We supply ready-to-fly toys to a large retail chain that reopens our prices every year. It wants a radio-controlled foam seaplane for first-time flyers, sold for ponds, playgrounds and gym halls.

1. Volume is 50,000 a year.
2. The span is 290 mm, the size class on the range card. The model ships fully assembled in a tray 400 × 320 × 110 mm inside.
3. Flying mass with battery is at most 60 g, so that it flies slowly and does no harm when it hits something.
4. It takes off from calm fresh water, from a smooth floor and from the hand. It must sit steadily on the water when a child lets go of it.
5. It works with our stock 2.4 GHz transmitter, which has two channels: power, and left/right. Radio reach is 100 m.
6. It runs on one rechargeable 3.7 V lithium cell and draws 17 W at full power and nominal voltage. We want 8 minutes of mixed flying on a charge.
7. A child changes the battery without tools. It charges from our stock USB lead, which ends in a keyed two-pin socket of 2.0 mm pitch.
8. Spray and splashes must not stop it. If it turns over, it must stay afloat until it is fetched.
9. A jammed drive must not burn anything out. Loss of signal must stop the drive.
10. Lights must show from below at dusk.
11. The landed cost is at most US$9 without transmitter and charger. Tooling is budgeted apart. Since the price will be pressed each year, we want few bought mechanisms and no hand finishing.

Processes and suppliers are open.

**Design reasoning**

**What water, floor and tray ask for**

At 60 g the model weighs 0.59 N. I set myself an aim of 46 g, to leave room for glue and wet foam. The cases that size it are full power from rest on water, a tip-over by hand, a gust in flight and a jammed propeller.

**Staying upright and dry**

1. *Two floats, 150 mm apart.* A single hull with the pod's 40 mm width can shift its support by at most 20 mm, which rights 0.5 N with 10 mN·m. Two floats can shift it by 75 mm, for 38 mN·m. They also serve as sleds on a floor, so there are no wheels.

2. *Stepped hulls with air cells.* Below its deck each float is 264 mm long and averages about 26 × 18 mm, or 120 cm³, and the whole model needs about 51 cm³. A step of about 4 mm at y 156 frees the afterbody. From the step's edge to the stern the bottom rises about 20 mm in 172, so the nose can come up nearly 7° for take-off.

3. *Propellers high and behind the wing.* With the shafts at z 67.5, the 55 mm propellers clear the keels by 40 mm. At the height of the balance point, about z 46, they would come within 19 mm of the keels and run in spray. The price is a nose-down moment at full power: 0.6 N × 19 mm = 11 mN·m. The tailplane is cambered downward and set 2° trailing edge up, so the slipstream gives part of it back.

**Steering without a hinge**

4. *Two motors, no servos.* One motor with a rudder servo needs a hinge, a linkage and a sealed exit. Two motors 45 mm off centre steer by unequal thrust: 0.1 N × 45 mm = 4.5 mN·m of yaw. The outer panels rise 20° and turn that skid into bank. Extra power makes it climb. This suits the two-channel transmitter and the cost aim. A gyro on the board steadies it for a beginner.

5. *Direct drive.* Each propeller takes 1.5 mN·m at about 33,000 rpm. An 8.5 × 20 mm coreless motor gives 0.77 mN·m an ampere, so 2.2 A makes 1.7, less its own friction. Thrust is about 0.3 N a side. A reducer would want a larger propeller, but the float decks lie about 31 mm from the shaft, so a 62 mm propeller would touch them. The propellers are handed, so their torques cancel.

6. *An airy seat for a hot motor.* Each motor takes 8.1 W and gives 5.2, so about 3 W heats its can. It sits in a thin PA6-GF30 holder and touches only its floor and four ribs. Half the can stands bare in the propeller's draught. The foam's temperature has yet to be worked out. Thrust presses the holder onto the floor of its bore in the pylon.

**An airframe that weighs 16 g**

7. *Expanded polypropylene at 25 g/L.* Polystyrene foam is stiffer but cracks when a child drops it. The airframe holds an estimated 650 cm³, or 16 g. At 50 g/L it would add another 16 g and break the 60 g limit.

8. *No carbon rod.* On the centre line only 39 mm of wing chord is left between the well for the plugs and the rear notch, some 8.5 mm thick. In level flight half the lift, 0.25 N at 65 mm, gives 16 N·mm over 470 mm³, or 0.035 MPa. This foam begins to crush at roughly 0.1 MPa. The glued pod and spine help, but 2.9 times this load would crush the wing alone. Gust and hard pull-up must be worked out, then tested.

9. *Eight foam pieces from six moulds.* One large piece could not be cored for the bay or the air cells. Tapers and chamfers centre the pieces as they go together.

**Battery bay**

10. *The cell forward, on edge.* The 500 mAh cell, 8 × 20 × 42 mm, stands in an 8.8 mm slot, gripped by two soft ribs 7.4 mm apart. Its 12.8 g ahead, potting included, balances the motors behind. The balance point is estimated at y 143, 20 mm ahead of the neutral point.

11. *A turn button on the canopy.* A screw needs a tool, and magnets are small parts that can come loose. The PP canopy hooks in by a front tongue, and its skirt plugs the hatch. A quarter turn of an ASA key holds its tail. A rubber ring squeezed 20% round the key's stem gives friction and seals it.

12. *Shielded, not sealed.* The board lies 11 mm above the bay floor. A roofed slot drains the bay.

**Leads and board**

- Motor leads drop through an open slot in the pylon and a slit in the trailing edge, then run in grooves 2.4 × 1.8 mm under the wing. Nothing is threaded through foam. Sealant fills the grooves at six places.
- The three light strips form a Y underneath.
- The aerial, 31 mm or a quarter wave, lies in the port wall, away from the cell.
- The board holds each motor to 5.2 A, which is 4 mN·m. It stops both after 0.2 s above 3.5 A, and also on loss of signal.
- The cell's socket hangs on a lead, so both halves are gripped outside the hatch.

**Making, at 50,000 a year**

- Wing, pod, spine, tail, hulls, pylons: steam-chest moulded. Sockets open along the pull or to a side core.
- Canopy, latch plate and key, motor holders, propellers: injection moulded, with thin walls and draft.
- Control board: two-layer FR4, all parts on top. Once soldered, it is lacquered by machine on both faces, 0.05 mm thick, but for the switch and the mouths of the sockets.
- Bought: motors, cell, connectors, switch, light strips, aerial, pull tab, screw, washer, rubber ring, sealant.

**Assembly**

1. Press the motors into their holders, glue these into the pylons, and the pylons into the wing.
2. Slide the board into the pod, and the pod into the leading edge.
3. Fit the lights, plug in lights and motors, and seal the grooves.
4. Slide the spine on from behind. Glue on the hulls, then the tail.
5. Press on the propellers. Fit the cell and its connector.
6. Latch the canopy to its plate, hook it in and glue the plate. The canopy is the jig.

For service, the canopy, cell and propellers come off by hand. Changing a motor means breaking the holder's glue and splicing its leads, because the spine closes over them.

**Check against the brief**

1. Volume: not shown. Every made piece is moulded, apart from the board, but cavities for 400,000 foam pieces a year must be planned.
2. Size: met, at 350 × 290 × 95 mm with a blade upright, inside the tray's 400 × 320 × 110.
3. Mass: 51 g of the 60 by the sum of the pieces. That is 5 g over my own aim, and glue, lacquer and the board's chips are still to be weighed. Speed and harm in a hit, open propellers included, need a sum and a test.
4. Water, floor, hand: to be tested. Full power on water is the weak spot. The floats' estimated righting moment with the model level is about 11 mN·m, no more than the thrust's nose-down moment before the tailplane helps, so the board ramps the power over 1 s. Drag on the hulls adds to that moment: the balance must be calculated before release, and the bows made fuller if they dig in.
5. Transmitter: met for the two channels; the buyer has yet to name its protocol. The 100 m reach is to be tested.
6. Power: met by calculation, 4.6 A × 3.7 V = 17 W. Eight minutes allows a mean of 3.75 A; to be tested.
7. Battery change and plug: a quarter turn and a pull tab, no tools; children must try them. The plug is keyed, at 2.0 mm pitch; its fit and polarity on the stock lead await confirmation.
8. Splashes: to be tested. Overturned, it floats on foam and air cells, but the bay can flood. A soaked cell could then burn on its next charge, or a wet motor switch start a propeller in a child's hand, so the cell's protection board is potted in resin and the control board lacquered. Both must pass a soaking test before release.
9. Jam and signal loss: partly provided for on the board; to be tested. Jammed at part power, a motor can take 3.5 A untripped, or 3.5² × 0.47 Ω = 5.8 W of heat: the board needs a lower limit there.
10. Lights: three strips underneath; visibility to be tested.
11. Cost: not costed; quotes must be summed against US$9. Direct drive, no servos, no rod and self-locating foam joints serve it.

design.py (build123d, millimetres) builds the pieces and their assembly, and ends with product, the parts list, where each made piece names the folder of its shop programs. Part 1 of 2:

FILE: design.py
import functools
import math

from build123d import *

# Twin-float foam seaplane. X runs to the port tip, Y aft from the nose, Z up from the keels.
# The airframe is steam-moulded EPP of 25 g/L, which goes by the name "foam" here
GLUE = 0.1  # bond line round foam keys and in sockets
KEY_TAPER, KEY_H, LEAD_IN = 5, 4, 1  # foam keys and feet lead themselves in
ROOT_R = 0.3  # inside corners of the injection mouldings
EDGE = 1.6  # half thickness of the trailing edges

# Centre wing: flat underside, thickest at the seam between pod and spine
INCIDENCE = 2
WING_LE, SEAM_Y, WING_TE = 85, 128, 204
WING_Z, WING_UP = 35.5, 9.5
WING_STRAIGHT, WING_LE_OUTER = 21, 97  # half span of the unswept middle; leading edge at the floats
NOTCH_X, NOTCH_TAPER = 15, 1.5  # the pod wedges into this notch
WELL_X, WELL_Y = 11, 145  # behind it: the plugs pass up through here
WEB_Y, WEB_X = 184, 2.5  # the spine's web wedges into a notch in the trailing edge
GROOVE_W, GROOVE_D = 2.4, 1.8
LEAD_EXIT = (19, 132.5)  # the motor leads' grooves run to the pod's seam
SLIT_Y = 187  # the leads are slipped in from the trailing edge
SEAL_L, SEAL_AT, LEAD_PITCH = 5, 2.5, 1  # dabs of sealant fill the grooves round the leads
LIGHT_ROOT, LIGHT_SPREAD, LIGHT_START = (7, 143), 25, 18  # arms of the Y of lights

# Outer panels
DIHEDRAL = 20
PANEL_ROOT = (89, 126, 39.5)
PANEL_ROWS = [  # along the span, leading edge, trailing edge, half thickness
    (-7, -15, 130, 3.4), (0, 0, 135, 3.4), (20, 42, 151, 3.2), (40, 85, 169, 3), (49, 105, 179, 2.8),
    (54, 119, 185, 2.6), (57.3, 133, 187, 2.2), (58.8, 147, 185, 1.4), (59.4, 158, 180, 0.5)]

# Floats: the deck belongs to the wing, the hull is glued under it
FLOAT_X, BOW_Y, DECK_Z, DECK_SLOPE = 75, 64, 34.5, 1.5
CHINE_R, CHINE_SHARP = 1.3, 0.4  # the round lip at the bow; the edge that the water leaves
FLOAT_ROWS = [  # behind the bow, keel z, chine z, chine half width, waist z, waist half width, crown z
    (0, 33, 34.1, 1, 35, 0.7, 35.6), (1.5, 27, 33.3, 4.8, 35.5, 2.4, 37.5), (4, 18.5, 31.3, 8.7, 35.5, 4.3, 39.2),
    (8, 8.5, 27, 12.8, 35.5, 6.7, 41), (12, 2.6, 22, 15.2, 35.5, 8.5, 42.3),
    (17, 0, 17.2, 16.1, 35.5, 10, 43.4),  # from this forefoot the keel runs straight to the step; it stands on it 2 degrees nose up
    (29, 0.4, 11, 16.3, 35.5, 11.8, 45), (49, 1.1, 6.5, 16.2, 35.5, 12.8, 46.5), (64, 1.6, 5.6, 16, 35.5, 13, 47.1), (94, 2.7, 6.2, 16, 35.5, 13, 47.7),
    (140, 6.5, 10.5, 16, 35.5, 13, 48), (190, 12.5, 16.2, 15, 35.5, 12.5, 48),
    (232, 16.5, 20, 12.8, 35, 11, 46.5), (254, 18, 21, 10, 34, 8.5, 43), (262, 19, 21.5, 6.5, 33, 5.5, 39), (264, 20, 22, 3, 32, 2.5, 35)]
STEP_Y, STEP_Z, AFTER_RISE, AFTER_VEE = 156, 7, 5.4, 10  # a step of 4, behind which the bottom rises: the nose can come up 7 degrees
HULL_KEYS, HULL_KEY_D = (146, 226), 7  # on the bulkheads
HULL_POCKETS = [(92, 141, 5.5, 7), (151, 221, 11.5, 18), (231, 284, 19, 24)]  # sealed air cells: from y, to y, floor z at each end
BOW_POCKET_Y, BOW_POCKET_W = 80, 11  # the first one runs on into the bow
HULL_POCKET_W, POCKET_DRAFT = 19, 1.5
DECK_POCKETS = [(104, 141, 42.5), (151, 221, 43.5), (231, 284, 37)]  # their vaults in the deck: from y, to y, crown z
DECK_POCKET_W = 18

# Pod and spine
POD_ROWS = [  # y, half width, bottom z, top z, z of the widest line, fullness
    (0, 1, 32, 34, 33, 0.55), (2, 3.6, 29, 36.5, 33, 0.55), (6, 5.8, 26.5, 39, 33, 0.55), (15, 9.2, 23.5, 42, 33, 0.57),
    (30, 13.6, 21, 46.3, 33, 0.62), (48, 17.5, 20, 49.5, 33, 0.67), (66, 19.5, 20, 51.5, 33, 0.7),
    (85, 20, 20.5, 52.7, 33, 0.7), (108, 19.5, 21.5, 53.8, 33, 0.7), (SEAM_Y, 18.5, 22.5, 54.7, 33, 0.7)]
SPINE_ROWS = [
    POD_ROWS[-1], (146, 17, 23.5, 54.2, 34, 0.68), (162, 14.5, 25, 53.5, 35, 0.63), (176, 12, 26, 54.7, 36, 0.62),
    (200, 9.5, 27.5, 60, 39, 0.64), (230, 8, 33, 66.8, 48, 0.68), (262, 7, 43, 73.3, 58, 0.7),
    (295, 6, 56, 78, 68, 0.7), (320, 4.3, 66, 78, 72, 0.62), (327, 1.8, 70.5, 76, 73, 0.55)]
SILL_Y, SILL_Z, SILL_SLOPE, SILL_L = 34, 46.3, 3, 117  # the flat that the canopy lies on
BAY_Y, BAY_W, BAY_FLOOR, BAY_R = 78, 21, 26, 4
HATCH = [(4.8, 3.8), (6, 8), (8.2, 17), (9.8, 27), (BAY_W / 2, 36)]  # half width, and y behind the canopy's tip
BOARD_PLAY = 0.2  # the board slides into two grooves, high above the bilge
CELL_Y, CELL_Z, CELL_PLAY = 41, 28.5, 0.8  # the slot ahead of the bay leaves the cell room to swell
CELL_RIB_Z, CELL_RIB_W, CELL_SQUEEZE = 35, 3, 0.3  # one soft rib on each side grips it
SHELF_Z, STOW_X, STOW_Y = 39.5, -8, 81  # beside the cell, where its plug is stowed
BELLY_Y, BELLY_Z, BELLY_SLOPE = 84, 22.3, 2.3  # floor of the groove for the stem of the Y
DRAIN_L, DRAIN_W = 7, 4  # the strip's leads rise at the front of this slot, and behind them the bilge drains
SPIGOT_L, SPIGOT_H = 4, 4  # the spine's pilot in the bay; it roofs the drain against spray
FINGER_R, FINGER_DEPTH, FINGER_AT = 7, 3, (15.5, 100, 1)  # hollows for two fingertips under the canopy's tail

# Tail arch: fins leaning inward. The tailplane is set and cambered downward, so that the slipstream presses on it as the thrust rises
TAIL_Z, TAIL_UNDER, TAIL_END, TAIL_APEX, FOOT_Z, TAIL_TRIM = 77.5, 3.4, 350, 277, 43.5, 2
TAIL_ROWS = [  # x, z, lean, leading edge, trailing edge, thickness inside and outside the chord
    (FLOAT_X, 50.6, 0, 236, 293, 3.2, 3.2), (73.7, 54.6, 15, 249, 302, 3.1, 3.2), (70.5, 61.2, 26, 267, 316, 3, 3),
    (66.8, 68, 28, 282, 333, 3, 3), (64, 72.8, 40, 289, 344, 3.2, 2.8), (60.3, 76.1, 65, 293, 349, 3.3, 2.5),
    (55, TAIL_Z, 90, 293, TAIL_END, TAIL_UNDER, 2.3)]
SPINE_KEY_Y, SPINE_KEY_L, SPINE_KEY_W, SPINE_KEY_H = 300, 22, 5, 2.2

# Pylons and drives, about the middle of the propeller; the slipstream meets the tailplane from above its line of no lift
HUB_X, HUB_Y, HUB_Z, THRUST_TILT = 45, 208, 67.5, 2
PYLON_ROWS = [
    (-19, -90, -13, 7.5), (-16, -84, -13.3, 7.5), (-6.5, -65, -14.5, 8), (-1.5, -53, -15.3, 8.3),
    (2, -43.5, -15.5, 8.1), (4.6, -37, -15.8, 6.9), (7, -31.5, -16.6, 4.4), (8.3, -27, -18.5, 0.8)]
PYLON_FOOT = (-38, *PYLON_ROWS[0][1:])
SOCKET_Z = 2.2  # floor of the pylon's socket above the wing's chord
PYLON_POCKET, PYLON_POCKET_W = [(-76, -20), (-36, -3)], 7  # cored from below: y and z of the roof
CHAMBER_D, CHAMBER_Y, SLOT_FOOT_Y = 6, -32.5, -22  # the motor leads turn down here, into a slot that is open aft
MOTOR_D, MOTOR_L, MOTOR_SHAFT, MOTOR_E, MOTOR_NOSE = 8.5, 20, 1, 5, 3  # coreless motor 8520
MOTOR_Y, MOTOR_LEADS = -5.4, 3.4  # its front face; spacing of its leads, which are ordered 170 long
HOLDER_FLOOR, HOLDER_HOLE, HOLDER_D, HOLDER_MOUTH_D = 0.9, 7.2, 10.4, 10.7  # the hole passes the plug
HOLDER_BORE, HOLDER_MOUTH_BORE = 8.7, 8.9  # clear of the can, which only the ribs touch
HOLDER_L = HOLDER_FLOOR + MOTOR_L / 2  # half of the can stands bare in the propeller's draught
HOLDER_SEAT, HOLDER_RIB_L, HOLDER_RIB_D, HOLDER_RIBS = 8.4, 8.5, 0.8, 4  # straight crush ribs, 0.1 press on the 8520 can
HOLDER_Y = MOTOR_Y - MOTOR_L - HOLDER_FLOOR
PROP_D, PROP_PITCH, PROP_STEEPEST = 55, 30, 32
BLADE_ROWS = [  # radius, chord, thickness
    (1.2, 2.6, 1.5), (4, 3.8, 1.4), (9, 6.6, 1.2), (15, 7.2, 1), (21, 6.2, 0.9), (25.5, 4.6, 0.8), (27, 3.8, 0.8), (PROP_D / 2, 2.8, 0.8)]
PROP_HUB_D, PROP_HUB_FRONT, PROP_HUB_BACK = 4, -4.5, 2.4
PROP_BORE, PROP_FLATS = 1.1, 0.92  # three flats are crushed 0.04 each by the 1 mm shaft
PROP_BORE_L = MOTOR_Y + MOTOR_E - PROP_HUB_FRONT  # the thrust goes from its floor into the end of the shaft
STARBOARD_BLADE, PORT_BLADE = 9, 86

# Canopy and latch, about the canopy's tip on the sill
WALL = 0.7
DOME_ROWS = [  # y, half width, height
    (0.4, 1.2, 1), (2, 4, 2.2), (8, 8, 4.6), (18, 11.4, 6.6), (32, 13.6, 7.9), (45, 14, 8),
    (60, 13, 6.5), (74, 10.5, 3.8), (83, 6.5, 1.9), (86, 2, 1)]
RIM = [(0, 0), (4.6, 2), (8.6, 8), (12, 18), (14.2, 32), (14.6, 45), (14, 62), (13, 80), (12.2, 94), (9.5, 102.3), (0, 104.7)]
SKIRT_H, SKIRT_T, SKIRT_SQUEEZE = 2.4, 0.7, 0.15  # a skirt plugs the hatch like a cork, and the tongue closes it in front
TONGUE_Y, TONGUE_W, TONGUE_L, TONGUE_T, TONGUE_SLANT, TONGUE_PLAY = 2.8, 9, 7, 0.9, 45, 0.1  # slants down into a snug slot in the nose
LATCH_Y = 107
PADDLE_L, PADDLE_T, PADDLE_H = 7, 1.5, 7
TOE_L, HEEL_L, TOE_H = 6, 5, 1.6  # a turn button: its toe lies over the canopy's tail
STOP_R, STOP_T, STOP_H = 3.9, 1, 2  # one low wall on the plate stops the heel when shut and the toe when open
STEM_D, STEM_L, COLLAR_D, COLLAR_T, LATCH_PLAY = 3.5, 4.8, 6.3, 1.2, 0.2
PLATE_W, PLATE_L, PLATE_T, SLEEVE_D, SLEEVE_L = 14, 11, 1.2, 8.8, STEM_L - LATCH_PLAY
SCREW_D, SCREW_L, SCREW_HEAD_D, SCREW_HEAD_H, PILOT_D, PILOT_L = 1.7, 5, 3.2, 1.4, 1.3, 5.3
WASHER_D, WASHER_BORE, WASHER_T = 5, 2.2, 0.3  # ISO 7089 M2
RING_CORD, GLAND_D, GLAND_L = 1, 5.1, 1.4  # the O-ring, squeezed 20% round the stem, seals and brakes it

# Electrics; places on the board are from the middle of its front edge
CELL_T, CELL_W, CELL_L, CELL_TAPE = 8, 20, 42, 4  # pouch cell 802040 with its protection board, standing on edge
TAB_Y, TAB_W, TAB_T, TAB_Z, TAB_FREE = 26, 12, 0.1, 9, 12  # its pull tab stands above the sill, bent over under the canopy
BOARD_W, BOARD_L, BOARD_T, BOARD_R, BOARD_Y, BOARD_Z = 23, 40, 0.8, 1, 84, 37
BT2 = (2, 5.9, 4, 6, 8, 1, 1.2)  # BT2.0 connector: pitch, length of two ways, width, height, mated height, pin, hole; its housing as a plain box
BT2_INLINE = (*BT2[:3], 8, 15, *BT2[5:])  # the same between two leads, with a grip on each half
PICO = (1.25, 4.25, 3.2, 4.2, 5.7, 0.3, 0.5)  # 1.25 mm PicoBlade series, likewise
SOCKET_WALL, SOCKET_FLOOR, PIN_L = 0.45, 1.2, 2.4
LIGHT_SOCKET, MOTOR_SOCKET = (0, 37.4), (8.1, 36.2)
CELL_PADS, CELL_PAD_PITCH, CELL_PAD_HOLE = (0, 27.5), 2.6, 1.2  # the cell's socket hangs on a lead 45 long
SWITCH_AT, AERIAL_AT, AERIAL_HOLE = (7.6, 19.5), (4.5, 2.6), 0.7
AERIAL_L, AERIAL_UP, AERIAL_R = 31, 7, 2  # a quarter wave, led to a groove in the port wall, away from the cell
SWITCH_L, SWITCH_W, SWITCH_H, SWITCH_LEVER, SWITCH_TRAVEL, SWITCH_PITCH, SWITCH_HOLE = 8.5, 3.7, 3.5, 5, 2, 2.5, 0.9
STRIP_L, STRIP_W, STRIP_T = 40, 2.2, 1.6
MOTOR_WIRE, CELL_WIRE, THIN_WIRE = 0.8, 1.2, 0.5

STARBOARD, PORT = SIDES = (-1, 1)
CHORD = Pos(0, SEAM_Y, WING_Z) * Rot(-INCIDENCE, 0, 0) * Pos(0, -SEAM_Y, 0)
DECK = Pos(0, BOW_Y, DECK_Z) * Rot(-DECK_SLOPE, 0, 0) * Pos(0, -BOW_Y, 0)
PANEL = Pos(*PANEL_ROOT) * Rot(0, -DIHEDRAL, 0)
SILL = Pos(0, SILL_Y, SILL_Z) * Rot(SILL_SLOPE, 0, 0)
LATCH = SILL * Pos(0, LATCH_Y, 0)
TONGUE_REACH, TONGUE_DROP = (TONGUE_L * f(math.radians(TONGUE_SLANT)) for f in (math.cos, math.sin))
TONGUE_ROOT = TONGUE_Y + TONGUE_T * TONGUE_L / TONGUE_DROP
BELLY = Pos(0, BELLY_Y, BELLY_Z) * Rot(BELLY_SLOPE, 0, 0) * Rot(0, 0, 90)
BOARD = Pos(0, BOARD_Y, BOARD_Z)
BOARD_TOP = BOARD * Pos(0, 0, BOARD_T)
SWITCH = Pos(*SWITCH_AT) * Rot(0, 0, 90)
CELL = Pos(0, CELL_Y, CELL_Z)
SLOT_X = (CELL_T + CELL_PLAY) / 2
STOWED = Pos(STOW_X, STOW_Y, SHELF_Z + BT2[1] / 2) * Rot(90, 0, 0) * Rot(0, 0, 90)
AERIAL_X = (BAY_W + THIN_WIRE) / 2 + 0.3
TAIL = Pos(0, SPINE_KEY_Y, TAIL_Z) * Rot(TAIL_TRIM, 0, 0) * Pos(0, -SPINE_KEY_Y, -TAIL_Z)
STEP = Pos(0, STEP_Y, STEP_Z)
AFT = Rot(-90, 0, 0)  # turns a piece's Z axis aft
LEAD_RUN = math.dist((HUB_X, SLIT_Y), LEAD_EXIT)
TUNNEL_L = LEAD_EXIT[0] - WELL_X
HATCH_END = (SEAM_Y - SILL_Y) / math.cos(math.radians(SILL_SLOPE))
ON_FLOOR, UNDER_ROOF = (Align.CENTER, Align.CENTER, Align.MIN), (Align.CENTER, Align.CENTER, Align.MAX)
FORE_FLOOR = (Align.CENTER, Align.MIN, Align.MIN)


def spot(frame, *point):
    return [round(v, 2) for v in (frame * Pos(*point)).position]


def way(frame, *direction):
    return [round(v, 4) for v in ((frame * Pos(*direction)).position - frame.position).normalized()]


def nacelle(side):
    return Pos(side * HUB_X, HUB_Y, HUB_Z) * Rot(THRUST_TILT, 0, 0)


def lead_groove(side):
    """On the wing's underside, at the slit under a pylon, with X toward the pod."""
    heading = math.degrees(math.atan2(LEAD_EXIT[1] - SLIT_Y, side * (LEAD_EXIT[0] - HUB_X)))
    return CHORD * Pos(side * HUB_X, SLIT_Y, -EDGE) * Rot(0, 0, heading)


def tunnel(side):
    """On the wing's underside, at the inner end of a lead groove, with X toward the pod."""
    return CHORD * Pos(side * LEAD_EXIT[0], LEAD_EXIT[1], -EDGE) * Rot(0, 0, 90 + side * 90)


def light_groove(side):
    """On the wing's underside, at the root of one arm of the Y, with X along that arm."""
    return CHORD * Pos(side * LIGHT_ROOT[0], LIGHT_ROOT[1], -EDGE) * Rot(0, 0, 90 - side * LIGHT_SPREAD)


def motor_socket(side):
    return Pos(side * MOTOR_SOCKET[0], MOTOR_SOCKET[1]) * Rot(0, 0, side * 90)


def deck_z(y):
    return DECK_Z - (y - BOW_Y) * math.tan(math.radians(DECK_SLOPE))


def faired(rows, count):
    """So many rows on smooth curves that pass through the given ones and never overshoot them."""
    steps = [math.hypot(b[0] - a[0], max(abs(v - u) for u, v in zip(a[1:], b[1:]))) ** 0.6 for a, b in zip(rows, rows[1:])]
    rates = [[(v - u) / h for u, v in zip(a, b)] for a, b, h in zip(rows, rows[1:], steps)]
    inner = [[2 * p * q / (p + q) if p * q > 0 else 0 for p, q in zip(a, b)] for a, b in zip(rates, rates[1:])]
    slopes, out = [rates[0], *inner, rates[-1]], []
    for i in range(count):
        s, k = i * sum(steps) / (count - 1), 0
        while k < len(steps) - 1 and s > steps[k]:
            s, k = s - steps[k], k + 1
        t, h = s / steps[k], steps[k]
        out.append([(1 + 2 * t) * (1 - t) ** 2 * a + t * (1 - t) ** 2 * h * p + t * t * (3 - 2 * t) * b + t * t * (t - 1) * h * q
                    for a, b, p, q in zip(rows[k], rows[k + 1], slopes[k], slopes[k + 1])])
    return out


def outline(plane, *curves):
    """A sketch on the plane: two points are a line, more are a Bezier curve."""
    placed = [[plane.from_local_coords(p) for p in curve] for curve in curves]
    return Face(Wire([Edge.make_line(*c) if len(c) == 2 else Edge.make_bezier(*c) for c in placed]))


def symmetric(plane, *half):
    return outline(plane, *half, *([(-u, v) for u, v in reversed(curve)] for curve in reversed(half)))


def station(y):
    return Plane.XZ.offset(-y)


def rib(frame, x):
    return Plane(frame * Plane.YZ.offset(x).location)


def arch_rib(x, z, lean):
    return Plane(origin=(x, 0, z), x_dir=(0, 1, 0), z_dir=(-math.sin(math.radians(lean)), 0, math.cos(math.radians(lean))))


def foil(plane, nose, tail, up, down, crest=None, more=0):
    """A wing section with a round nose and a round trailing edge; more lets it grow all round."""
    crest, edge = crest or nose + 0.38 * (tail - nose), min(EDGE, up, down) + more
    nose, tail, up, down, lift = nose - more, tail + more, up + more, down + more, (up - down) / 4

    def fore(h):
        return [(nose, lift), (nose, 0.2 * lift + 0.8 * h), (nose + min(0.45 * (crest - nose), 2.4 * abs(h - lift)), h), (crest, h)]

    def aft(h, e):
        return [(crest, h), (crest + 0.4 * (tail - crest), h), (crest + 0.75 * (tail - crest), e + 0.4 * (h - e)), (tail - edge, e)]

    end = [(tail - edge, edge), (tail + edge / 3, edge), (tail + edge / 3, -edge), (tail - edge, -edge)]
    return outline(plane, fore(up), aft(up, edge), end, aft(-down, -edge)[::-1], fore(-down)[::-1])


def wing_section(x, nose=WING_LE, more=0):
    return foil(rib(CHORD, x), nose, WING_TE, WING_UP, EDGE, SEAM_Y, more)


def fin_foot(more=0):
    """The two sections of a fin's foot, which is shorter and thinner at its sole."""
    x, z, lean, nose, tail, inner, outer = TAIL_ROWS[0]
    return [foil(arch_rib(x, FOOT_Z, lean), nose + LEAD_IN, tail - 3 * LEAD_IN, inner - LEAD_IN, outer - LEAD_IN, more=more),
            foil(arch_rib(x, z, lean), nose, tail, inner, outer, more=more)]


def tail_section(x, more=0):
    """The tailplane's section at its middle."""
    _, z, lean, _, *sizes = TAIL_ROWS[-1]
    return foil(arch_rib(x, z, lean), TAIL_APEX, *sizes, more=more)


def pod_section(y, half, low, high, mid, full):
    return symmetric(station(y), [(0, low), (full * half, low), (half, mid - full * (mid - low)), (half, mid)],
                     [(half, mid), (half, mid + full * (high - mid)), (full * half, high), (0, high)])


def float_section(y, keel, chine, wide, waist, slim, crown):
    """Sled bottom, a chine that is round at the bow and sharp further aft, hollow flare, round crown."""
    r, flare = min(CHINE_R, CHINE_SHARP + 0.004 * (chine - keel) ** 2, 0.3 * (chine - keel), 0.3 * wide), waist - chine
    turn = Vector(wide - r, chine - r)
    lead = Vector(0.85 * turn.X, keel + 0.4 * (turn.Y - keel))
    onward = turn + (turn - lead).normalized() * 0.6 * r
    return symmetric(station(BOW_Y + y), [(0, keel), (0.5 * turn.X, keel), (lead.X, lead.Y), (turn.X, turn.Y)],
                     [(turn.X, turn.Y), (onward.X, onward.Y), (wide, chine - 0.4 * r), (wide, chine)],
                     [(wide, chine), (wide, chine + 0.12 * flare), (slim, chine + 0.15 * flare), (slim, waist)],
                     [(slim, waist), (slim, waist + 0.6 * (crown - waist)), (0.6 * slim, crown), (0, crown)])


def pylon_section(z, nose, back, half, more=0):
    """Round nose, flat flanks and a blunt back."""
    nose, back, half = nose - more, back + more, half + more
    shoulder, heel = nose + 2.4 * half, back - 0.7 * half
    return symmetric(Plane.XY.offset(z), [(0, nose), (0.7 * half, nose), (half, nose + half), (half, shoulder)],
                     [(half, shoulder), (half, heel)], [(half, heel), (half, back), (0.8 * half, back), (0, back)])


def dome_section(y, half, high, foot):
    return symmetric(station(y), [(0, foot), (half, foot)], [(half, foot), (0.95 * half, 0.6 * high), (0.5 * half, high), (0, high)])


def blade_angle(radius):
    return min(PROP_STEEPEST, math.degrees(math.atan(PROP_PITCH / (2 * math.pi * radius))))


def blade_section(radius, chord, thick, hand):
    """Cambered toward the motor, blunt at both edges."""
    plane = Plane(Pos(radius, 0, 0) * Rot(hand * blade_angle(radius), 0, 0) * Plane.YZ.location)
    face, back, crest = 0.4 * thick, -0.6 * thick, -0.1 * hand * chord
    halves = [[(crest, face), (0.8 * end, face), (1.13 * end, 1.2 * face), (1.13 * end, 0.8 * back), (0.8 * end, back), (crest, back)]
              for end in (chord / 2, -chord / 2)]
    return outline(plane, halves[0], halves[1][::-1])


@functools.cache
def float_body():
    with BuildPart() as body:
        loft([float_section(*row) for row in faired(FLOAT_ROWS, 38)])
    return body.part


def hull_pockets(more=0):
    """The air cells of one hull, drafted, with floors that follow its bottom."""
    with BuildPart() as pockets:
        for n, (front, back, *floors) in enumerate(HULL_POCKETS):
            half, top = HULL_POCKET_W / 2 + more, deck_z(front) + 1
            start = [(BOW_POCKET_W / 2 + more, BOW_POCKET_Y - more), (half, front + HULL_POCKET_W / 2)] if n == 0 else [(half, front - more)]
            with BuildPart():
                with BuildSketch(Plane.XY.offset(top)) as plan:
                    Polygon(*start, (half, back + more), (-half, back + more), *((-x, y) for x, y in reversed(start)), align=None)
                    fillet(plan.vertices(), 3)
                extrude(amount=floors[0] - top - 4, taper=POCKET_DRAFT)
                split(bisect_by=Plane((0, front, floors[0] - more), z_dir=(0, floors[0] - floors[1], back - front)), keep=Keep.TOP)
    return pockets.part


def make_hull():
    with BuildPart() as hull:
        add(float_body())
        split(bisect_by=Plane(DECK), keep=Keep.BOTTOM)
        with BuildSketch(Plane(STEP * Plane.XZ.location)):  # the step, and the afterbody's bottom
            half = FLOAT_X / 2
            rise = half * math.tan(math.radians(AFTER_VEE))
            Polygon((0, 0), (-half, rise), (-half, -half), (half, -half), (half, rise), align=None)
        extrude(amount=STEP_Y * 1.2, dir=way(Rot(AFTER_RISE, 0, 0), 0, 1, 0), mode=Mode.SUBTRACT)
        add(hull_pockets(), mode=Mode.SUBTRACT)
        for y in HULL_KEYS:
            with BuildSketch(Plane.XY.offset(deck_z(y) - 0.5)):
                with Locations((0, y)):
                    Circle(HULL_KEY_D / 2)
            extrude(amount=KEY_H + 0.5, taper=KEY_TAPER)
    return hull.part


def wedge(half, y0, y1, taper):
    """An upright wedge on the middle plane, so wide at y0 and opening toward y1."""
    wide = half + abs(y1 - y0) * math.tan(math.radians(taper))
    with BuildPart() as body:
        with BuildSketch():
            Polygon((half, y0), (wide, y1), (-wide, y1), (-half, y0), align=None)
        extrude(amount=TAIL_Z, dir=(0, 0, 1))
    return body.part


def deck_vaults(more=0):
    """The round roofs of one float's air cells."""
    wide = DECK_POCKET_W + 2 * more
    with BuildPart() as vaults:
        for front, back, crown in DECK_POCKETS:
            with BuildSketch(station(front - more)) as vault:
                with Locations((0, crown + more)):
                    Trapezoid(wide + 1, wide, 90 - POCKET_DRAFT, align=(Align.CENTER, Align.MAX))
                fillet(vault.vertices().group_by(Axis.Y)[-1], 0.45 * wide)
            extrude(amount=front - back - 2 * more)
    return vaults.part


def make_wing():
    vaults = deck_vaults()
    with BuildPart() as outer:  # one float deck with its outer panel
        with Locations((FLOAT_X, 0, 0)):
            add(float_body())
        split(bisect_by=Plane(DECK), keep=Keep.TOP)
        loft([foil(rib(PANEL, x), nose, tail, half, half) for x, nose, tail, half in faired(PANEL_ROWS, 18)])
    with BuildPart() as wing:
        stations = [(-FLOAT_X, WING_LE_OUTER), (-WING_STRAIGHT, WING_LE), (WING_STRAIGHT, WING_LE), (FLOAT_X, WING_LE_OUTER)]
        loft([wing_section(x, nose) for x, nose in stations], ruled=True)
        add([outer.part, outer.part.mirror(Plane.YZ)])
        add([wedge(NOTCH_X, SEAM_Y + GLUE, 0, NOTCH_TAPER), wedge(WEB_X, WEB_Y, WING_TE + 5, KEY_TAPER)], mode=Mode.SUBTRACT)
        with BuildSketch():
            RectangleRounded(2 * WELL_X, 2 * WELL_Y, 3)
        extrude(amount=SILL_Z + 5, mode=Mode.SUBTRACT)
        for side in SIDES:
            with Locations((side * FLOAT_X, 0, 0)):
                add(vaults, mode=Mode.SUBTRACT)
            for y in HULL_KEYS:
                with BuildSketch(Plane.XY.offset(deck_z(y) - 0.5)):
                    with Locations((side * FLOAT_X, y)):
                        Circle(HULL_KEY_D / 2 + GLUE)
                extrude(amount=KEY_H + 1, taper=KEY_TAPER, mode=Mode.SUBTRACT)
            loft([TAIL * Pos((side - 1) * FLOAT_X, 0, 0) * section for section in fin_foot(GLUE)], mode=Mode.SUBTRACT)
            with BuildPart(mode=Mode.SUBTRACT):  # pylon socket
                extrude(nacelle(side) * pylon_section(*PYLON_FOOT, GLUE), amount=-PYLON_FOOT[0], dir=way(nacelle(side), 0, 0, 1))
                split(bisect_by=Plane(CHORD).offset(SOCKET_Z), keep=Keep.TOP)
            with Locations((side * HUB_X, SLIT_Y - GROOVE_W / 2, 0)):
                Box(GROOVE_W, WING_TE - SLIT_Y + 5, SILL_Z, align=FORE_FLOOR, mode=Mode.SUBTRACT)
            with Locations(lead_groove(side) * Pos(LEAD_RUN / 2, 0, 0)):
                Box(LEAD_RUN + 1, GROOVE_W, 2 * GROOVE_D, mode=Mode.SUBTRACT)
            with Locations(tunnel(side) * Pos(TUNNEL_L / 2, 0, 0)):
                Box(TUNNEL_L + 1, GROOVE_W, 2 * GROOVE_D, mode=Mode.SUBTRACT)
            with Locations(light_groove(side) * Pos((LIGHT_START + STRIP_L) / 2, 0, 0)):
                Box(LIGHT_START + STRIP_L + 1, GROOVE_W, 2 * GROOVE_D, mode=Mode.SUBTRACT)
    return wing.part


def hatch_plan(end, more=0, z=0):
    """The hatch as far back as end, at a height above the sill, grown by more at its sides and back."""
    (narrow, front), *rest = HATCH
    half = [(narrow + more, front + min(more, 0)), *((x + more, y) for x, y in rest), (BAY_W / 2 + more, end + more)]
    return Face(Wire.make_polygon([(x, y, z) for x, y in half + [(-x, y) for x, y in reversed(half)]]))


def pod_room():
    """All that one side core forms from behind: bay, hatch, cell slot with its ribs, tongue slot, grooves and drain."""
    end, high = SEAM_Y + 2, 35
    with BuildPart() as room:
        with BuildSketch(station(BAY_Y)) as bay:
            with Locations((0, BAY_FLOOR)):
                Rectangle(BAY_W, high, align=(Align.CENTER, Align.MIN))
            fillet(bay.vertices().group_by(Axis.Y)[0], BAY_R)
        extrude(amount=BAY_Y - end)
        with BuildPart():  # hatch, down to the shelf
            extrude(SILL * hatch_plan(HATCH_END), amount=high / 2, both=True)
            split(bisect_by=Plane.XY.offset(SHELF_Z), keep=Keep.TOP)
        with BuildSketch(station(CELL_Y)):
            with Locations((0, CELL_Z)):
                Rectangle(2 * SLOT_X, high, align=(Align.CENTER, Align.MIN))
            for side in SIDES:
                with Locations((side * SLOT_X, CELL_RIB_Z)):
                    Ellipse(CELL_PLAY / 2 + CELL_SQUEEZE, CELL_RIB_W / 2, mode=Mode.SUBTRACT)
        extrude(amount=CELL_Y - BAY_Y - 1)
        with Locations(BOARD * Pos(0, 0, -BOARD_PLAY / 2)):
            Box(BOARD_W + 2 * BOARD_PLAY, end - BOARD_Y, BOARD_T + BOARD_PLAY, align=FORE_FLOOR)
        with Locations(BOARD_TOP * Pos(AERIAL_X - 1, 0, AERIAL_UP - THIN_WIRE / 2 - GLUE)):
            Box(2 + THIN_WIRE + 2 * GLUE, end - BOARD_Y, THIN_WIRE + 2 * GLUE, align=FORE_FLOOR)
        tip, floor, back = TONGUE_Y - 1.1 * TONGUE_REACH, -1.1 * TONGUE_DROP, CELL_Y - SILL_Y + 1
        with BuildSketch(rib(SILL, 0)):
            Polygon((tip, floor - 1), (back, floor - 2), (back, TONGUE_DROP), (TONGUE_Y + TONGUE_REACH, TONGUE_DROP), (tip, floor), align=None)
        extrude(amount=TONGUE_W / 2 + TONGUE_PLAY, both=True)
        with Locations(BELLY * Pos(-0.5, 0, 0)):
            Box(end - BELLY_Y, GROOVE_W, 6, align=(Align.MIN, Align.CENTER, Align.MAX))
        with Locations((0, SEAM_Y - DRAIN_L, BELLY_Z - 4)):
            Box(DRAIN_W, DRAIN_L + 2, BAY_FLOOR - BELLY_Z + 5, align=FORE_FLOOR)
    return room.part


def wing_room(keep):
    """The room that the wing takes in pod or spine, but for what enters a notch of it."""
    with BuildPart() as room:
        extrude(wing_section(-2 * NOTCH_X, more=GLUE), amount=4 * NOTCH_X, dir=(1, 0, 0))
        add(keep, mode=Mode.SUBTRACT)
    return room.part


def make_pod():
    with BuildPart() as pod:
        loft([pod_section(*row) for row in faired(POD_ROWS, 22)])
        split(bisect_by=Plane(SILL), keep=Keep.BOTTOM)
        add(wing_room(wedge(NOTCH_X - GLUE, SEAM_Y + GLUE, 0, NOTCH_TAPER)), mode=Mode.SUBTRACT)
        add(pod_room(), mode=Mode.SUBTRACT)
    return pod.part


def latch_room():
    """The recess and the well for the latch plate."""
    with BuildPart() as room:
        with BuildSketch(Plane(LATCH).offset(-PLATE_T)):
            RectangleRounded(PLATE_W + 2 * GLUE, PLATE_L + 2 * GLUE, 2)
        extrude(amount=PLATE_T + 1, taper=-KEY_TAPER)
        with Locations(LATCH.position):
            Cylinder(SLEEVE_D / 2 + 0.5, 9, align=UNDER_ROOF)
    return room.part


def make_spine():
    with BuildPart() as spine:
        loft([pod_section(*row) for row in faired(SPINE_ROWS, 24)])
        extrude(TAIL * tail_section(-NOTCH_X, GLUE), amount=2 * NOTCH_X, dir=(1, 0, 0), mode=Mode.SUBTRACT)  # saddle
        with BuildSketch(rib(SILL, 0)):  # the sill runs out behind the latch
            Polygon((0, 0), (SILL_L, 0), (SILL_L + 30, 8), (0, 8), align=None)
        extrude(amount=2 * NOTCH_X, both=True, mode=Mode.SUBTRACT)
        add(wing_room(wedge(WEB_X - GLUE, WEB_Y + GLUE, WING_TE + 5, KEY_TAPER)), mode=Mode.SUBTRACT)
        add(latch_room(), mode=Mode.SUBTRACT)
        with BuildPart(mode=Mode.SUBTRACT):
            with Locations([SILL * Pos(side * FINGER_AT[0], *FINGER_AT[1:]) * AFT for side in SIDES]):
                Sphere(FINGER_R)
            split(bisect_by=Plane(SILL).offset(-FINGER_DEPTH), keep=Keep.TOP)
        with BuildSketch(Plane.XY.offset(BAY_FLOOR + BAY_R - 0.5)):  # spigot
            with Locations((0, SEAM_Y)):
                Trapezoid(BAY_W - 2 * GLUE, SPIGOT_L, 90 - 3 * KEY_TAPER, rotation=180, align=(Align.CENTER, Align.MIN))
        extrude(amount=SPIGOT_H)
        with BuildSketch(Plane(TAIL).offset(TAIL_Z - TAIL_UNDER - 0.5)):
            with Locations((0, SPINE_KEY_Y)):
                SlotOverall(SPINE_KEY_L, SPINE_KEY_W, rotation=90)
        extrude(amount=SPINE_KEY_H + 0.5, taper=2 * KEY_TAPER)
    return spine.part


def make_tail():
    with BuildPart() as tail:
        ribs = [foil(arch_rib(x, z, lean), *sizes) for x, z, lean, *sizes in faired(TAIL_ROWS, 14)]
        loft(ribs)
        loft([ribs[-1], tail_section(0)])
        loft(fin_foot())
        mirror(about=Plane.YZ)
        with BuildSketch(Plane.XY.offset(TAIL_Z - TAIL_UNDER - 0.5)):
            with Locations((0, SPINE_KEY_Y)):
                SlotOverall(SPINE_KEY_L + 3 * GLUE, SPINE_KEY_W + 3 * GLUE, rotation=90)
        extrude(amount=SPINE_KEY_H + 0.8, taper=2 * KEY_TAPER, mode=Mode.SUBTRACT)
    return tail.part


def motor_bore():
    """The holder's seat with its lead-in, the chamber ahead of it, and the slot into which the leads are laid from behind."""
    slope, back = (HOLDER_MOUTH_D - HOLDER_D) / 2 / HOLDER_L, PYLON_ROWS[3][2]
    floor = HOLDER_D / 2 + GLUE / 2
    mouth = floor + slope * (back - HOLDER_Y)
    with BuildPart() as bore:
        with BuildSketch():
            Polygon((0, CHAMBER_Y), (CHAMBER_D / 2 - 0.2, CHAMBER_Y), (CHAMBER_D / 2, HOLDER_Y), (floor, HOLDER_Y), (mouth, back - 1),
                    (mouth + 1, back + 3), (0, back + 3), align=None)
        revolve(axis=Axis.Y)
        with BuildSketch(Plane.YZ):
            Polygon((CHAMBER_Y + 0.5, 0), (CHAMBER_Y + 0.5, -CHAMBER_D), (SLOT_FOOT_Y, PYLON_FOOT[0]), (back + 3, PYLON_FOOT[0]), (back + 3, 0), align=None)
        extrude(amount=GROOVE_W / 2, both=True)
    return bore.part


def pylon_pocket():
    (front, low), (back, roof) = PYLON_POCKET
    with BuildPart() as pocket:
        with BuildSketch(Plane.XY.offset(PYLON_FOOT[0])):
            with Locations((0, (front + back) / 2)):
                RectangleRounded(PYLON_POCKET_W + 1, back - front, 3)
        extrude(amount=roof - PYLON_FOOT[0], taper=POCKET_DRAFT)
        split(bisect_by=Plane((0, front, low), z_dir=(0, low - roof, back - front)), keep=Keep.BOTTOM)
    return pocket.part


def make_pylon():
    floor = Plane(nacelle(0).inverse() * CHORD).offset(SOCKET_Z)
    with BuildPart() as foot:
        extrude(pylon_section(*PYLON_ROWS[0]), amount=PYLON_ROWS[0][0] - PYLON_FOOT[0], dir=(0, 0, -1))
        split(bisect_by=floor, keep=Keep.TOP)
        chamfer(foot.faces().sort_by(Axis.Z)[0].edges(), 0.6 * LEAD_IN)
    with BuildPart() as pylon:
        loft([pylon_section(*row) for row in faired(PYLON_ROWS, 14)])
        add(foot.part)
        add([motor_bore(), pylon_pocket()], mode=Mode.SUBTRACT)
    return pylon.part


def make_motor_holder():
    with BuildPart() as holder:
        with BuildSketch(Plane.XZ) as wall:
            Polygon((HOLDER_HOLE / 2, 0), (HOLDER_D / 2 - 0.3, 0), (HOLDER_D / 2, 0.3), (HOLDER_MOUTH_D / 2, HOLDER_L),
                    (HOLDER_MOUTH_BORE / 2 + 0.3, HOLDER_L), (HOLDER_MOUTH_BORE / 2, HOLDER_L - 0.5),
                    (HOLDER_BORE / 2, HOLDER_FLOOR), (HOLDER_HOLE / 2 + 0.05, HOLDER_FLOOR), align=None)
            fillet(wall.vertices().sort_by_distance((HOLDER_BORE / 2, HOLDER_FLOOR))[0], ROOT_R)
        revolve(axis=Axis.Z)
        with Locations((0, 0, HOLDER_FLOOR)), PolarLocations((HOLDER_SEAT + HOLDER_RIB_D) / 2, HOLDER_RIBS, 45):
            Cylinder(HOLDER_RIB_D / 2, HOLDER_RIB_L, align=ON_FLOOR)
            with Locations((0, 0, HOLDER_RIB_L)):  # lead-in
                Cone(HOLDER_RIB_D / 2, 0.05, 1, align=ON_FLOOR)
    return holder.part


def propeller(hand):
    hub = PROP_HUB_D / 2
    with BuildPart() as prop:
        blade = loft([blade_section(*row, hand) for row in faired(BLADE_ROWS, 16)])
        add(blade.rotate(Axis.Z, 180))
        with BuildSketch(Plane.XZ):
            with BuildLine():
                Polyline((hub, 1.3), (hub, -1.3), (hub - 0.5, PROP_HUB_FRONT), (0, PROP_HUB_FRONT), (0, PROP_HUB_BACK), (hub - 1.1, PROP_HUB_BACK))
                TangentArc((hub, 1.3), (hub - 1.1, PROP_HUB_BACK), tangent=(0, 1))
            make_face()
        revolve(axis=Axis.Z)
        with BuildSketch(Plane.XY.offset(PROP_HUB_FRONT)):
            Circle(PROP_BORE / 2)
            RegularPolygon(PROP_FLATS / 2, 3, major_radius=False, mode=Mode.INTERSECT)
        extrude(amount=PROP_BORE_L, mode=Mode.SUBTRACT)
        with Locations((0, 0, PROP_HUB_FRONT)):  # lead-in
            Cone(PROP_BORE / 2 + 0.25, PROP_FLATS / 2 - 0.05, 0.4, align=ON_FLOOR, mode=Mode.SUBTRACT)
    return prop.part


def make_starboard_propeller():
    return propeller(STARBOARD)


def make_port_propeller():
    return propeller(PORT)


def canopy_hollow():
    rows = [(y, half - 1.3 * WALL, high - 1.05 * WALL) for y, half, high in [(TONGUE_ROOT + 0.2, 5.9, 3.2), *DOME_ROWS[2:-1]]]
    with BuildPart() as hollow:
        loft([dome_section(*row, -WALL / 2) for row in faired(rows, 18)])
    return hollow.part


def canopy_skirt():
    """A thin wall from inside the dome down into the hatch; it narrows toward its edge, for draft and as a lead-in."""
    end, top = HATCH_END - SKIRT_SQUEEZE / 2, max(row[2] for row in DOME_ROWS)
    with BuildPart() as above:
        with Locations((0, 0, WALL / 2)):
            Box(2 * BAY_W, 2 * LATCH_Y, 2 * SKIRT_H, align=UNDER_ROOF)
        loft([dome_section(y, half - 0.6 * WALL, high - WALL / 2, 0) for y, half, high in faired(DOME_ROWS[1:-1], 16)])
    with BuildPart() as skirt:
        levels = [(0, -SKIRT_H), (SKIRT_SQUEEZE, 0.6 - SKIRT_H), (SKIRT_SQUEEZE + 0.1, top)]
        loft([hatch_plan(end, *level) for level in levels], ruled=True)
        loft([hatch_plan(end, SKIRT_SQUEEZE - SKIRT_T, -SKIRT_H), hatch_plan(end, SKIRT_SQUEEZE - SKIRT_T - 0.1, top)], mode=Mode.SUBTRACT)
        add(above.part, mode=Mode.INTERSECT)
    return skirt.part


def make_canopy():
    with BuildPart() as canopy:
        with BuildSketch():
            with BuildLine():
                Spline(RIM, tangents=[(1, 0), (-1, 0)], tangent_scalars=[1.2, 1])
                mirror(about=Plane.YZ)
            make_face()
        extrude(amount=WALL)
        loft([dome_section(*row, WALL / 2) for row in faired(DOME_ROWS, 20)])
        add(canopy_hollow(), mode=Mode.SUBTRACT)
        add(canopy_skirt())
        with BuildSketch(Plane.YZ):  # front tongue
            Polygon((TONGUE_Y, 0), (TONGUE_Y - TONGUE_REACH, -TONGUE_DROP), (TONGUE_ROOT - TONGUE_REACH, -TONGUE_DROP), (TONGUE_ROOT, 0), align=None)
        extrude(amount=TONGUE_W / 2, both=True)
    return canopy.part


def make_latch_key():
    with BuildPart() as key:
        with BuildSketch(Plane.YZ) as paddle:
            with Locations((0, WALL)):
                Rectangle(PADDLE_L, PADDLE_H, align=(Align.CENTER, Align.MIN))
            fillet(paddle.vertices().group_by(Axis.Y)[-1], 2)
            with Locations((-TOE_L, WALL)):
                Rectangle(TOE_L + HEEL_L, TOE_H, align=(Align.MIN, Align.MIN))
            chamfer(paddle.vertices().group_by(Axis.X)[0], 0.4)
        extrude(amount=PADDLE_T / 2, both=True)
        with BuildSketch(Plane.XZ):  # ramps: the toe rides up onto the canopy and presses it home
            with Locations((-PADDLE_T / 2, WALL), (PADDLE_T / 2, WALL)):
                RegularPolygon(2 * LATCH_PLAY, 4)
        extrude(amount=TOE_L, both=True, mode=Mode.SUBTRACT)
        with BuildSketch(Plane.XZ):
            stem = STEM_D / 2
            Polygon((0, -STEM_L), (stem - 0.3, -STEM_L), (stem, 0.3 - STEM_L), (stem, -COLLAR_T), (COLLAR_D / 2, -COLLAR_T), (COLLAR_D / 2, -LATCH_PLAY),
                    (stem, -LATCH_PLAY), (stem, WALL + 0.5), (0, WALL + 3), align=None)
        revolve(axis=Axis.Z)
        with Locations((0, 0, -STEM_L)):
            Cone(PILOT_D / 2 + 0.04, PILOT_D / 2, PILOT_L, align=ON_FLOOR, mode=Mode.SUBTRACT)
    return key.part


def make_latch_plate():
    with BuildPart() as plate:
        with BuildSketch():
            RectangleRounded(PLATE_W, PLATE_L, 2)
        extrude(amount=-PLATE_T, taper=2)
        bore, gland, recess, floor = STEM_D / 2 + LATCH_PLAY / 2, GLAND_D / 2, COLLAR_D / 2 + LATCH_PLAY, -COLLAR_T - GLAND_L
        with BuildSketch(Plane.XZ):
            Polygon((0, -PLATE_T), (SLEEVE_D / 2, -PLATE_T), (SLEEVE_D / 2 - 0.1, -2), (WASHER_D / 2 + 0.4, -SLEEVE_L), (0, -SLEEVE_L), align=None)
        revolve(axis=Axis.Z)
        with BuildSketch(Plane.XZ):
            Polygon((0, 0), (recess + 0.1, 0), (recess, -COLLAR_T), (gland + 0.2, -COLLAR_T), (gland, -COLLAR_T - 0.3), (gland, floor),
                    (bore, floor), (bore, -SLEEVE_L), (0, -SLEEVE_L), align=None)
        revolve(axis=Axis.Z, mode=Mode.SUBTRACT)
        rings = plate.edges().filter_by(GeomType.CIRCLE)
        fillet([rings.sort_by_distance(corner)[0] for corner in ((SLEEVE_D / 2, 0, -PLATE_T), (recess, 0, -COLLAR_T), (gland, 0, floor))], ROOT_R)
        with BuildSketch():  # stop
            Circle(STOP_R + STOP_T)
            Circle(STOP_R, mode=Mode.SUBTRACT)
            with Locations((PADDLE_T / 2, PADDLE_T / 2)):
                Rectangle(PLATE_W, PLATE_W, align=(Align.MIN, Align.MIN), mode=Mode.INTERSECT)
        extrude(amount=STOP_H)
    return plate.part


def pin_row(series, ways):
    return [((k - (ways - 1) / 2) * series[0], 0) for k in range(ways)]


def make_control_board():
    with BuildPart() as board:
        with BuildSketch():
            with Locations((0, BOARD_L / 2)):
                RectangleRounded(BOARD_W, BOARD_L, BOARD_R)
            for place, series, ways in [(Pos(*LIGHT_SOCKET), PICO, 6), *((motor_socket(side), BT2, 2) for side in SIDES)]:
                with Locations(place), Locations(pin_row(series, ways)):
                    Circle(series[-1] / 2, mode=Mode.SUBTRACT)
            with Locations(CELL_PADS), GridLocations(0, CELL_PAD_PITCH, 1, 2):
                Circle(CELL_PAD_HOLE / 2, mode=Mode.SUBTRACT)
            with Locations(SWITCH), GridLocations(SWITCH_PITCH, 0, 3, 1):
                Circle(SWITCH_HOLE / 2, mode=Mode.SUBTRACT)
            with Locations(AERIAL_AT):
                Circle(AERIAL_HOLE / 2, mode=Mode.SUBTRACT)
        extrude(amount=BOARD_T)
    return board.part


# Bought parts
def socket(series, ways, legs=PIN_L):
    pitch, length, width, height, _, pin, _ = series
    length += (ways - 2) * pitch
    with BuildPart() as shroud:
        Box(length, width, height, align=ON_FLOOR)
        with Locations((0, 0, SOCKET_FLOOR)):
            Box(length - 2 * SOCKET_WALL, width - 2 * SOCKET_WALL, height, align=ON_FLOOR, mode=Mode.SUBTRACT)
        with Locations((0, width / 2, SOCKET_FLOOR + 1)):  # keyway
            Box(pitch, 2 * SOCKET_WALL + 0.2, height, align=ON_FLOOR, mode=Mode.SUBTRACT)
        with Locations((0, 0, -legs)), Locations(pin_row(series, ways)):
            Cylinder(pin / 2, legs + height - 1, align=ON_FLOOR)
    return shroud.part


def plug(series, ways):
    pitch, length, width, height, mated, pin, _ = series
    length += (ways - 2) * pitch
    with BuildPart() as housing:
        with Locations((0, 0, SOCKET_FLOOR)):
            Box(length - 2 * SOCKET_WALL + 0.02, width - 2 * SOCKET_WALL + 0.02, mated - SOCKET_FLOOR, align=ON_FLOOR)
        chamfer(housing.edges().group_by(Axis.Z)[0], 0.3)
        with Locations((0, 0, mated)):  # grip
            Box(length, width - 2 * SOCKET_WALL + 0.02, 0.7, align=UNDER_ROOF)
        with Locations((0, width / 2 - SOCKET_WALL, SOCKET_FLOOR + 1.2)):  # key
            Box(pitch - 0.2, 2 * SOCKET_WALL, height - SOCKET_FLOOR - 1.2, align=ON_FLOOR)
        with Locations(pin_row(series, ways)):
            Cylinder(pin / 2, height - 0.5, align=ON_FLOOR, mode=Mode.SUBTRACT)
    return housing.part


def make_cell_socket():
    return socket(BT2_INLINE, 2, legs=0)


def make_cell_plug():
    return plug(BT2_INLINE, 2)


def make_motor_socket():
    return socket(BT2, 2)


def make_motor_plug():
    return plug(BT2, 2)


def make_light_socket():
    return socket(PICO, 6)


def make_light_plug():
    return plug(PICO, 6)


def make_switch_body():
    with BuildPart() as body:
        Box(SWITCH_L - 0.4, SWITCH_W - 0.4, SWITCH_H, align=ON_FLOOR)
        with Locations((0, 0, SWITCH_H)):
            Box(SWITCH_L, SWITCH_W, SWITCH_H - 0.8, align=UNDER_ROOF)  # steel frame
            Box(2.2 + SWITCH_TRAVEL, 1.7, 1, align=UNDER_ROOF, mode=Mode.SUBTRACT)
        with GridLocations(SWITCH_PITCH, 0, 3, 1):
            Box(0.6, 0.4, 3.2, align=UNDER_ROOF)
    return body.part


def make_switch_lever():
    with BuildPart() as lever:
        with Locations((-SWITCH_TRAVEL / 2, 0, SWITCH_H - 0.95)):
            Box(2, 1.5, SWITCH_LEVER + 0.95, align=ON_FLOOR)
    return lever.part


def make_motor_can():
    with BuildPart() as can:
        Cylinder(MOTOR_D / 2, MOTOR_L, align=UNDER_ROOF)
        fillet(can.edges().filter_by(GeomType.CIRCLE), 0.3)
        Cylinder(MOTOR_NOSE / 2, 0.5, align=ON_FLOOR)  # front bush
        with Locations((0, 0, -MOTOR_L)):  # the rim is rolled over the rear cap
            Cylinder(MOTOR_D / 2 - 0.5, 0.8, mode=Mode.SUBTRACT)
        with Locations((0, 0, 0.5)):
            Cylinder(MOTOR_SHAFT / 2 + 0.03, MOTOR_L - 1.5, align=UNDER_ROOF, mode=Mode.SUBTRACT)
    return can.part


def make_motor_shaft():
    with BuildPart() as shaft:
        with Locations((0, 0, MOTOR_E)):
            Cylinder(MOTOR_SHAFT / 2, MOTOR_E + MOTOR_L - 3, align=UNDER_ROOF)
        chamfer(shaft.edges().group_by(Axis.Z)[-1], 0.1)
    return shaft.part

def make_cell():
    with BuildPart() as cell:
        Box(CELL_T, CELL_L - CELL_TAPE, CELL_W, align=FORE_FLOOR)
        fillet(cell.edges().filter_by(Axis.Y), 2.4)
        with Locations((0, CELL_L - CELL_TAPE, 1)):  # potted protection board under tape
            Box(CELL_T - 1.5, CELL_TAPE, CELL_W - 2, align=FORE_FLOOR)
    return cell.part


def make_cell_tab():
    with BuildPart() as tab:  # stuck to the cell's starboard face, where it also shields the pouch from the stowed plug
        with BuildSketch(station(TAB_Y)):
            with BuildLine():
                stuck = Line((-CELL_T / 2, TAB_Z), (-CELL_T / 2, CELL_W + 1))
                bend = JernArc(stuck @ 1, stuck % 1, 3, -80)
                PolarLine(bend @ 1, TAB_FREE - bend.length - 1, direction=bend % 1)
                offset(amount=TAB_T, side=Side.LEFT)
            make_face()
        extrude(amount=-TAB_W)
    return tab.part


def make_aerial():
    x, y = AERIAL_AT
    with BuildPart() as aerial:
        with BuildLine() as path:
            FilletPolyline((x, y, -BOARD_T - 0.5), (x, y, AERIAL_UP), (AERIAL_X, y, AERIAL_UP),
                           (AERIAL_X, y + AERIAL_L - AERIAL_UP - AERIAL_X + x + AERIAL_R, AERIAL_UP), radius=AERIAL_R)
        with BuildSketch(Plane((x, y, -BOARD_T - 0.5))):
            Circle(THIN_WIRE / 2)
        sweep(path=path.line)
    return aerial.part


def seal(lead):
    """Sealant that fills a length of groove round two leads."""
    with BuildPart() as dab:
        with BuildSketch(Plane.YZ):
            Rectangle(GROOVE_W, GROOVE_D, align=(Align.CENTER, Align.MIN))
            with Locations((0, GROOVE_D / 2)), GridLocations(LEAD_PITCH, 0, 2, 1):
                Circle(lead / 2, mode=Mode.SUBTRACT)
        extrude(amount=SEAL_L)
    return dab.part


def make_lead_seal():
    return seal(MOTOR_WIRE)


def make_light_seal():
    return seal(THIN_WIRE)


def make_light_strip():
    with BuildPart() as strip:  # its back lies on z = 0
        Box(STRIP_L, STRIP_W, STRIP_T, align=(Align.MIN, Align.CENTER, Align.MAX))
        fillet(strip.edges().filter_by(Axis.X).group_by(Axis.Z)[0], 0.8)
    return strip.part


def make_latch_screw():
    with BuildPart() as screw:
        Cylinder(SCREW_HEAD_D / 2, SCREW_HEAD_H, align=ON_FLOOR)
        fillet(screw.edges().group_by(Axis.Z)[-1], 0.6)
        with Locations((0, 0, SCREW_HEAD_H)):  # cross recess
            Box(1.7, 0.4, 1.6, mode=Mode.SUBTRACT)
            Box(0.4, 1.7, 1.6, mode=Mode.SUBTRACT)
        with BuildSketch(Plane.XZ):
            Polygon((0, 0), (0, -SCREW_L), (0.15, -SCREW_L), (SCREW_D / 2, 0.8 * SCREW_D - SCREW_L), (SCREW_D / 2, 0), align=None)
        revolve(axis=Axis.Z)
    return screw.part


def make_latch_washer():
    with BuildPart() as washer:
        Cylinder(WASHER_D / 2, WASHER_T, align=ON_FLOOR)
        Hole(WASHER_BORE / 2)
    return washer.part


def make_friction_ring():
    with BuildPart() as ring:
        Torus((STEM_D + RING_CORD) / 2, RING_CORD / 2)
    return ring.part


def via(frame, point, direction):
    return ["airframe", spot(frame, *point), way(frame, *direction)]


def wire(d, colour, *through):
    return {"d": d, "finish": f"{colour} plastic", "through": list(through)}


def motor_lead(side, k, colour):
    """From the motor's cap down the pylon's slot, along the groove, through both seals and over the plug. k is -1 or 1, the wire's side."""
    motor, groove, inner, socket_at = nacelle(side), lead_groove(side), tunnel(side), BOARD_TOP * Pos(side * MOTOR_SOCKET[0], MOTOR_SOCKET[1])
    x, z, top = k * LEAD_PITCH / 2, GROOVE_D / 2, BT2[4]
    pin, inboard = side * k * BT2[0] / 2, -side * (1.2 - side * k * 0.6)
    return wire(MOTOR_WIRE, colour,
                via(motor, (k * MOTOR_LEADS / 2, MOTOR_Y - MOTOR_L + 0.4, 0), (0, -1, 0)),
                via(motor, (k * 1.2, HOLDER_Y - 0.5, 0), (0, -1, 0)),
                via(motor, (x, HOLDER_Y - 4.5, -4), (0, 0, -1)),
                via(motor, (x, SLOT_FOOT_Y + 2, -24), (0, 0.3, -1)),
                via(CHORD, (side * HUB_X + x, SLIT_Y + 4, 2.5), (0, 0, -1)),
                *[via(groove, (run, x, z), (1, 0, 0)) for run in (SEAL_AT, SEAL_AT + SEAL_L, LEAD_RUN - 2)],
                *[via(inner, (run, x, z), (1, 0, 0)) for run in (SEAL_AT, SEAL_AT + SEAL_L)],
                via(socket_at, (inboard, 9 + pin / 2, top - 5), (0, -0.6, 0.8)),
                via(socket_at, (inboard / 2, 2.8 + pin, top + 2.6), (0, -1, 0)),
                via(socket_at, (0, pin, top), (0, 0, -1)))


def light_lead(side, k, colour):
    """From an arm of the Y (side -1 or 1) or its stem (0) to its two ways of the light plug."""
    socket_at, x, top = BOARD_TOP * Pos(*LIGHT_SOCKET), (2 * side + k / 2) * PICO[0], PICO[4]
    if side:
        start = [*(via(light_groove(side), (run, -k * LEAD_PITCH / 2, GROOVE_D / 2), (-1, 0, 0)) for run in (LIGHT_START, LIGHT_START - SEAL_L, 1)),
                 via(socket_at, (x + side * 0.5, 9, top - 4), (0, -0.75, 0.66))]
    else:
        start = [via(BELLY, (STRIP_L - 1.8, -k * 0.4, 0), (0, 0, 1)), via(socket_at, (x, 0.8, -5), (0, 0, 1)), via(socket_at, (x, 4.6, 0), (0, 0, 1))]
    return wire(THIN_WIRE, colour, *start, via(socket_at, (x, 2.3, top + 2.3), (0, -1, 0)), via(socket_at, (x, 0, top), (0, 0, -1)))


def cell_lead(k, colour):
    """From the cell's taped end, forward along its top and round into its plug."""
    x = k * 0.7
    return wire(CELL_WIRE, colour, via(CELL, (x, CELL_L - 1.5, CELL_W - 1), (0, 0, 1)), via(CELL, (x, CELL_L - 6, CELL_W + 2.6), (0, -1, 0)),
                via(CELL, (x, TAB_Y - 2, CELL_W + 1.8), (0, -1, 0)), via(CELL, (-5.4 + x / 2, TAB_Y - 7.5 - x, CELL_W - 1.2), (-0.6, 0, -0.8)),
                via(STOWED, (k * BT2[0] / 2, 0, BT2_INLINE[4]), (0, 0, -1)))


def flying_lead(k, colour):
    """From the board to the cell's socket, long enough to lift it out of the hatch."""
    x, y = CELL_PADS[0], CELL_PADS[1] + k * CELL_PAD_PITCH / 2
    return wire(CELL_WIRE, colour, via(BOARD_TOP, (x, y, 0), (0, 0, 1)), via(BOARD_TOP, (x - 1.5, y - 6, 7 + k), (-0.3, -1, 0)),
                via(STOWED, (k * BT2[0] / 2, 0, 0), (0, 0, 1)))


if __name__ == "__main__":
    hull, pylon, holder, can, shaft = make_hull(), make_pylon(), make_motor_holder(), make_motor_can(), make_motor_shaft()
    lead_seal, light_seal, strip, board_socket, lead_plug = make_lead_seal(), make_light_seal(), make_light_strip(), make_motor_socket(), make_motor_plug()
    assembly = Compound(children=[
        Pos() * make_wing(),  # Wing-1
        Pos() * make_pod(),  # Pod-1
        Pos() * make_spine(),  # Spine-1
        TAIL * make_tail(),  # Tail-1
        *[Pos(side * FLOAT_X, 0, 0) * hull for side in SIDES],  # Hull
        *[nacelle(side) * pylon for side in SIDES],  # Pylon
        *[nacelle(side) * Pos(0, HOLDER_Y, 0) * AFT * holder for side in SIDES],  # Motor holder
        *[nacelle(side) * Pos(0, MOTOR_Y, 0) * AFT * can for side in SIDES],  # Motor can
        *[nacelle(side) * Pos(0, MOTOR_Y, 0) * AFT * shaft for side in SIDES],  # Motor shaft
        nacelle(STARBOARD) * Rot(0, -STARBOARD_BLADE, 0) * AFT * make_starboard_propeller(),  # Starboard propeller-1
        nacelle(PORT) * Rot(0, -PORT_BLADE, 0) * AFT * make_port_propeller(),  # Port propeller-1
        *[place(side) * Pos(SEAL_AT, 0, 0) * lead_seal for place in (tunnel, lead_groove) for side in SIDES],  # Lead seal
        *[light_groove(side) * Pos(LIGHT_START - SEAL_L, 0, 0) * light_seal for side in SIDES],  # Light seal
        SILL * make_canopy(),  # Canopy-1
        LATCH * make_latch_plate(),  # Latch plate-1
        LATCH * make_latch_key(),  # Latch key-1
        LATCH * Pos(0, 0, RING_CORD / 2 - COLLAR_T - GLAND_L) * make_friction_ring(),  # Friction ring-1
        LATCH * Pos(0, 0, -STEM_L - WASHER_T) * make_latch_washer(),  # Latch washer-1
        LATCH * Pos(0, 0, -STEM_L - WASHER_T) * Rot(180, 0, 0) * make_latch_screw(),  # Latch screw-1
        BOARD * make_control_board(),  # Control board-1
        BOARD_TOP * SWITCH * make_switch_body(),  # Switch body-1
        BOARD_TOP * SWITCH * make_switch_lever(),  # Switch lever-1
        STOWED * make_cell_socket(),  # Cell socket-1
        STOWED * make_cell_plug(),  # Cell plug-1
        BOARD_TOP * Pos(*LIGHT_SOCKET) * make_light_socket(),  # Light socket-1
        BOARD_TOP * Pos(*LIGHT_SOCKET) * make_light_plug(),  # Light plug-1
        *[BOARD_TOP * motor_socket(side) * board_socket for side in SIDES],  # Motor socket
        *[BOARD_TOP * motor_socket(side) * lead_plug for side in SIDES],  # Motor plug
        BOARD_TOP * make_aerial(),  # Aerial-1
        CELL * make_cell(),  # Cell-1
        CELL * make_cell_tab(),  # Cell tab-1
        *[light_groove(side) * Pos(LIGHT_START, 0, GROOVE_D) * strip for side in SIDES],  # Light strip
        BELLY * strip,  # Light strip-3
    ])

    UP, DOWN = [0, 0, 1], [0, 0, -1]
    SHAFT_AXIS, SILL_UP = way(nacelle(0), 0, 1, 0), way(SILL, 0, 0, 1)
    DRAW_OUT = way(SILL * Rot(TONGUE_SLANT, 0, 0), 0, 1, 0)
    FOAM = {"material": "foam", "finish": "white plastic"}
    MOTOR = "coreless motor 8.5 x 20, shaft 1, 3.7 V, 46000 rpm"
    SLIDE_SWITCH = "slide switch SPDT, 8.5 x 3.7, 2 mm travel, lever 5"
    NYLON = {"material": "nylon and tinned brass", "finish": "ivory plastic"}
    SEALANT = {"bought": "synthetic rubber sealant for EPP, one dab", "material": "rubber", "finish": "white plastic", "grams": 0.02}
    SEALS = [*(f"Lead seal-{n}" for n in (1, 2, 3, 4)), "Light seal-1", "Light seal-2"]
    product = {
        "name": "Twin-float foam RC seaplane, 290 mm span",
        "yearly": 50000,
        "pieces": {
            "Wing": {"folder": "wing", **FOAM},
            "Pod": {"folder": "pod", **FOAM},
            "Spine": {"folder": "spine", **FOAM},
            "Tail": {"folder": "tail", **FOAM},
            "Hull": {"folder": "hull", **FOAM},
            "Pylon": {"folder": "pylon", **FOAM},
            "Motor holder": {"folder": "motor_holder", "material": "PA6-GF30", "finish": "white plastic"},
            "Starboard propeller": {"folder": "starboard_propeller", "material": "PP", "finish": "black plastic"},
            "Port propeller": {"folder": "port_propeller", "material": "PP", "finish": "black plastic"},
            "Canopy": {"folder": "canopy", "material": "PP", "finish": "black plastic"},
            "Latch plate": {"folder": "latch_plate", "material": "ASA", "finish": "white plastic"},
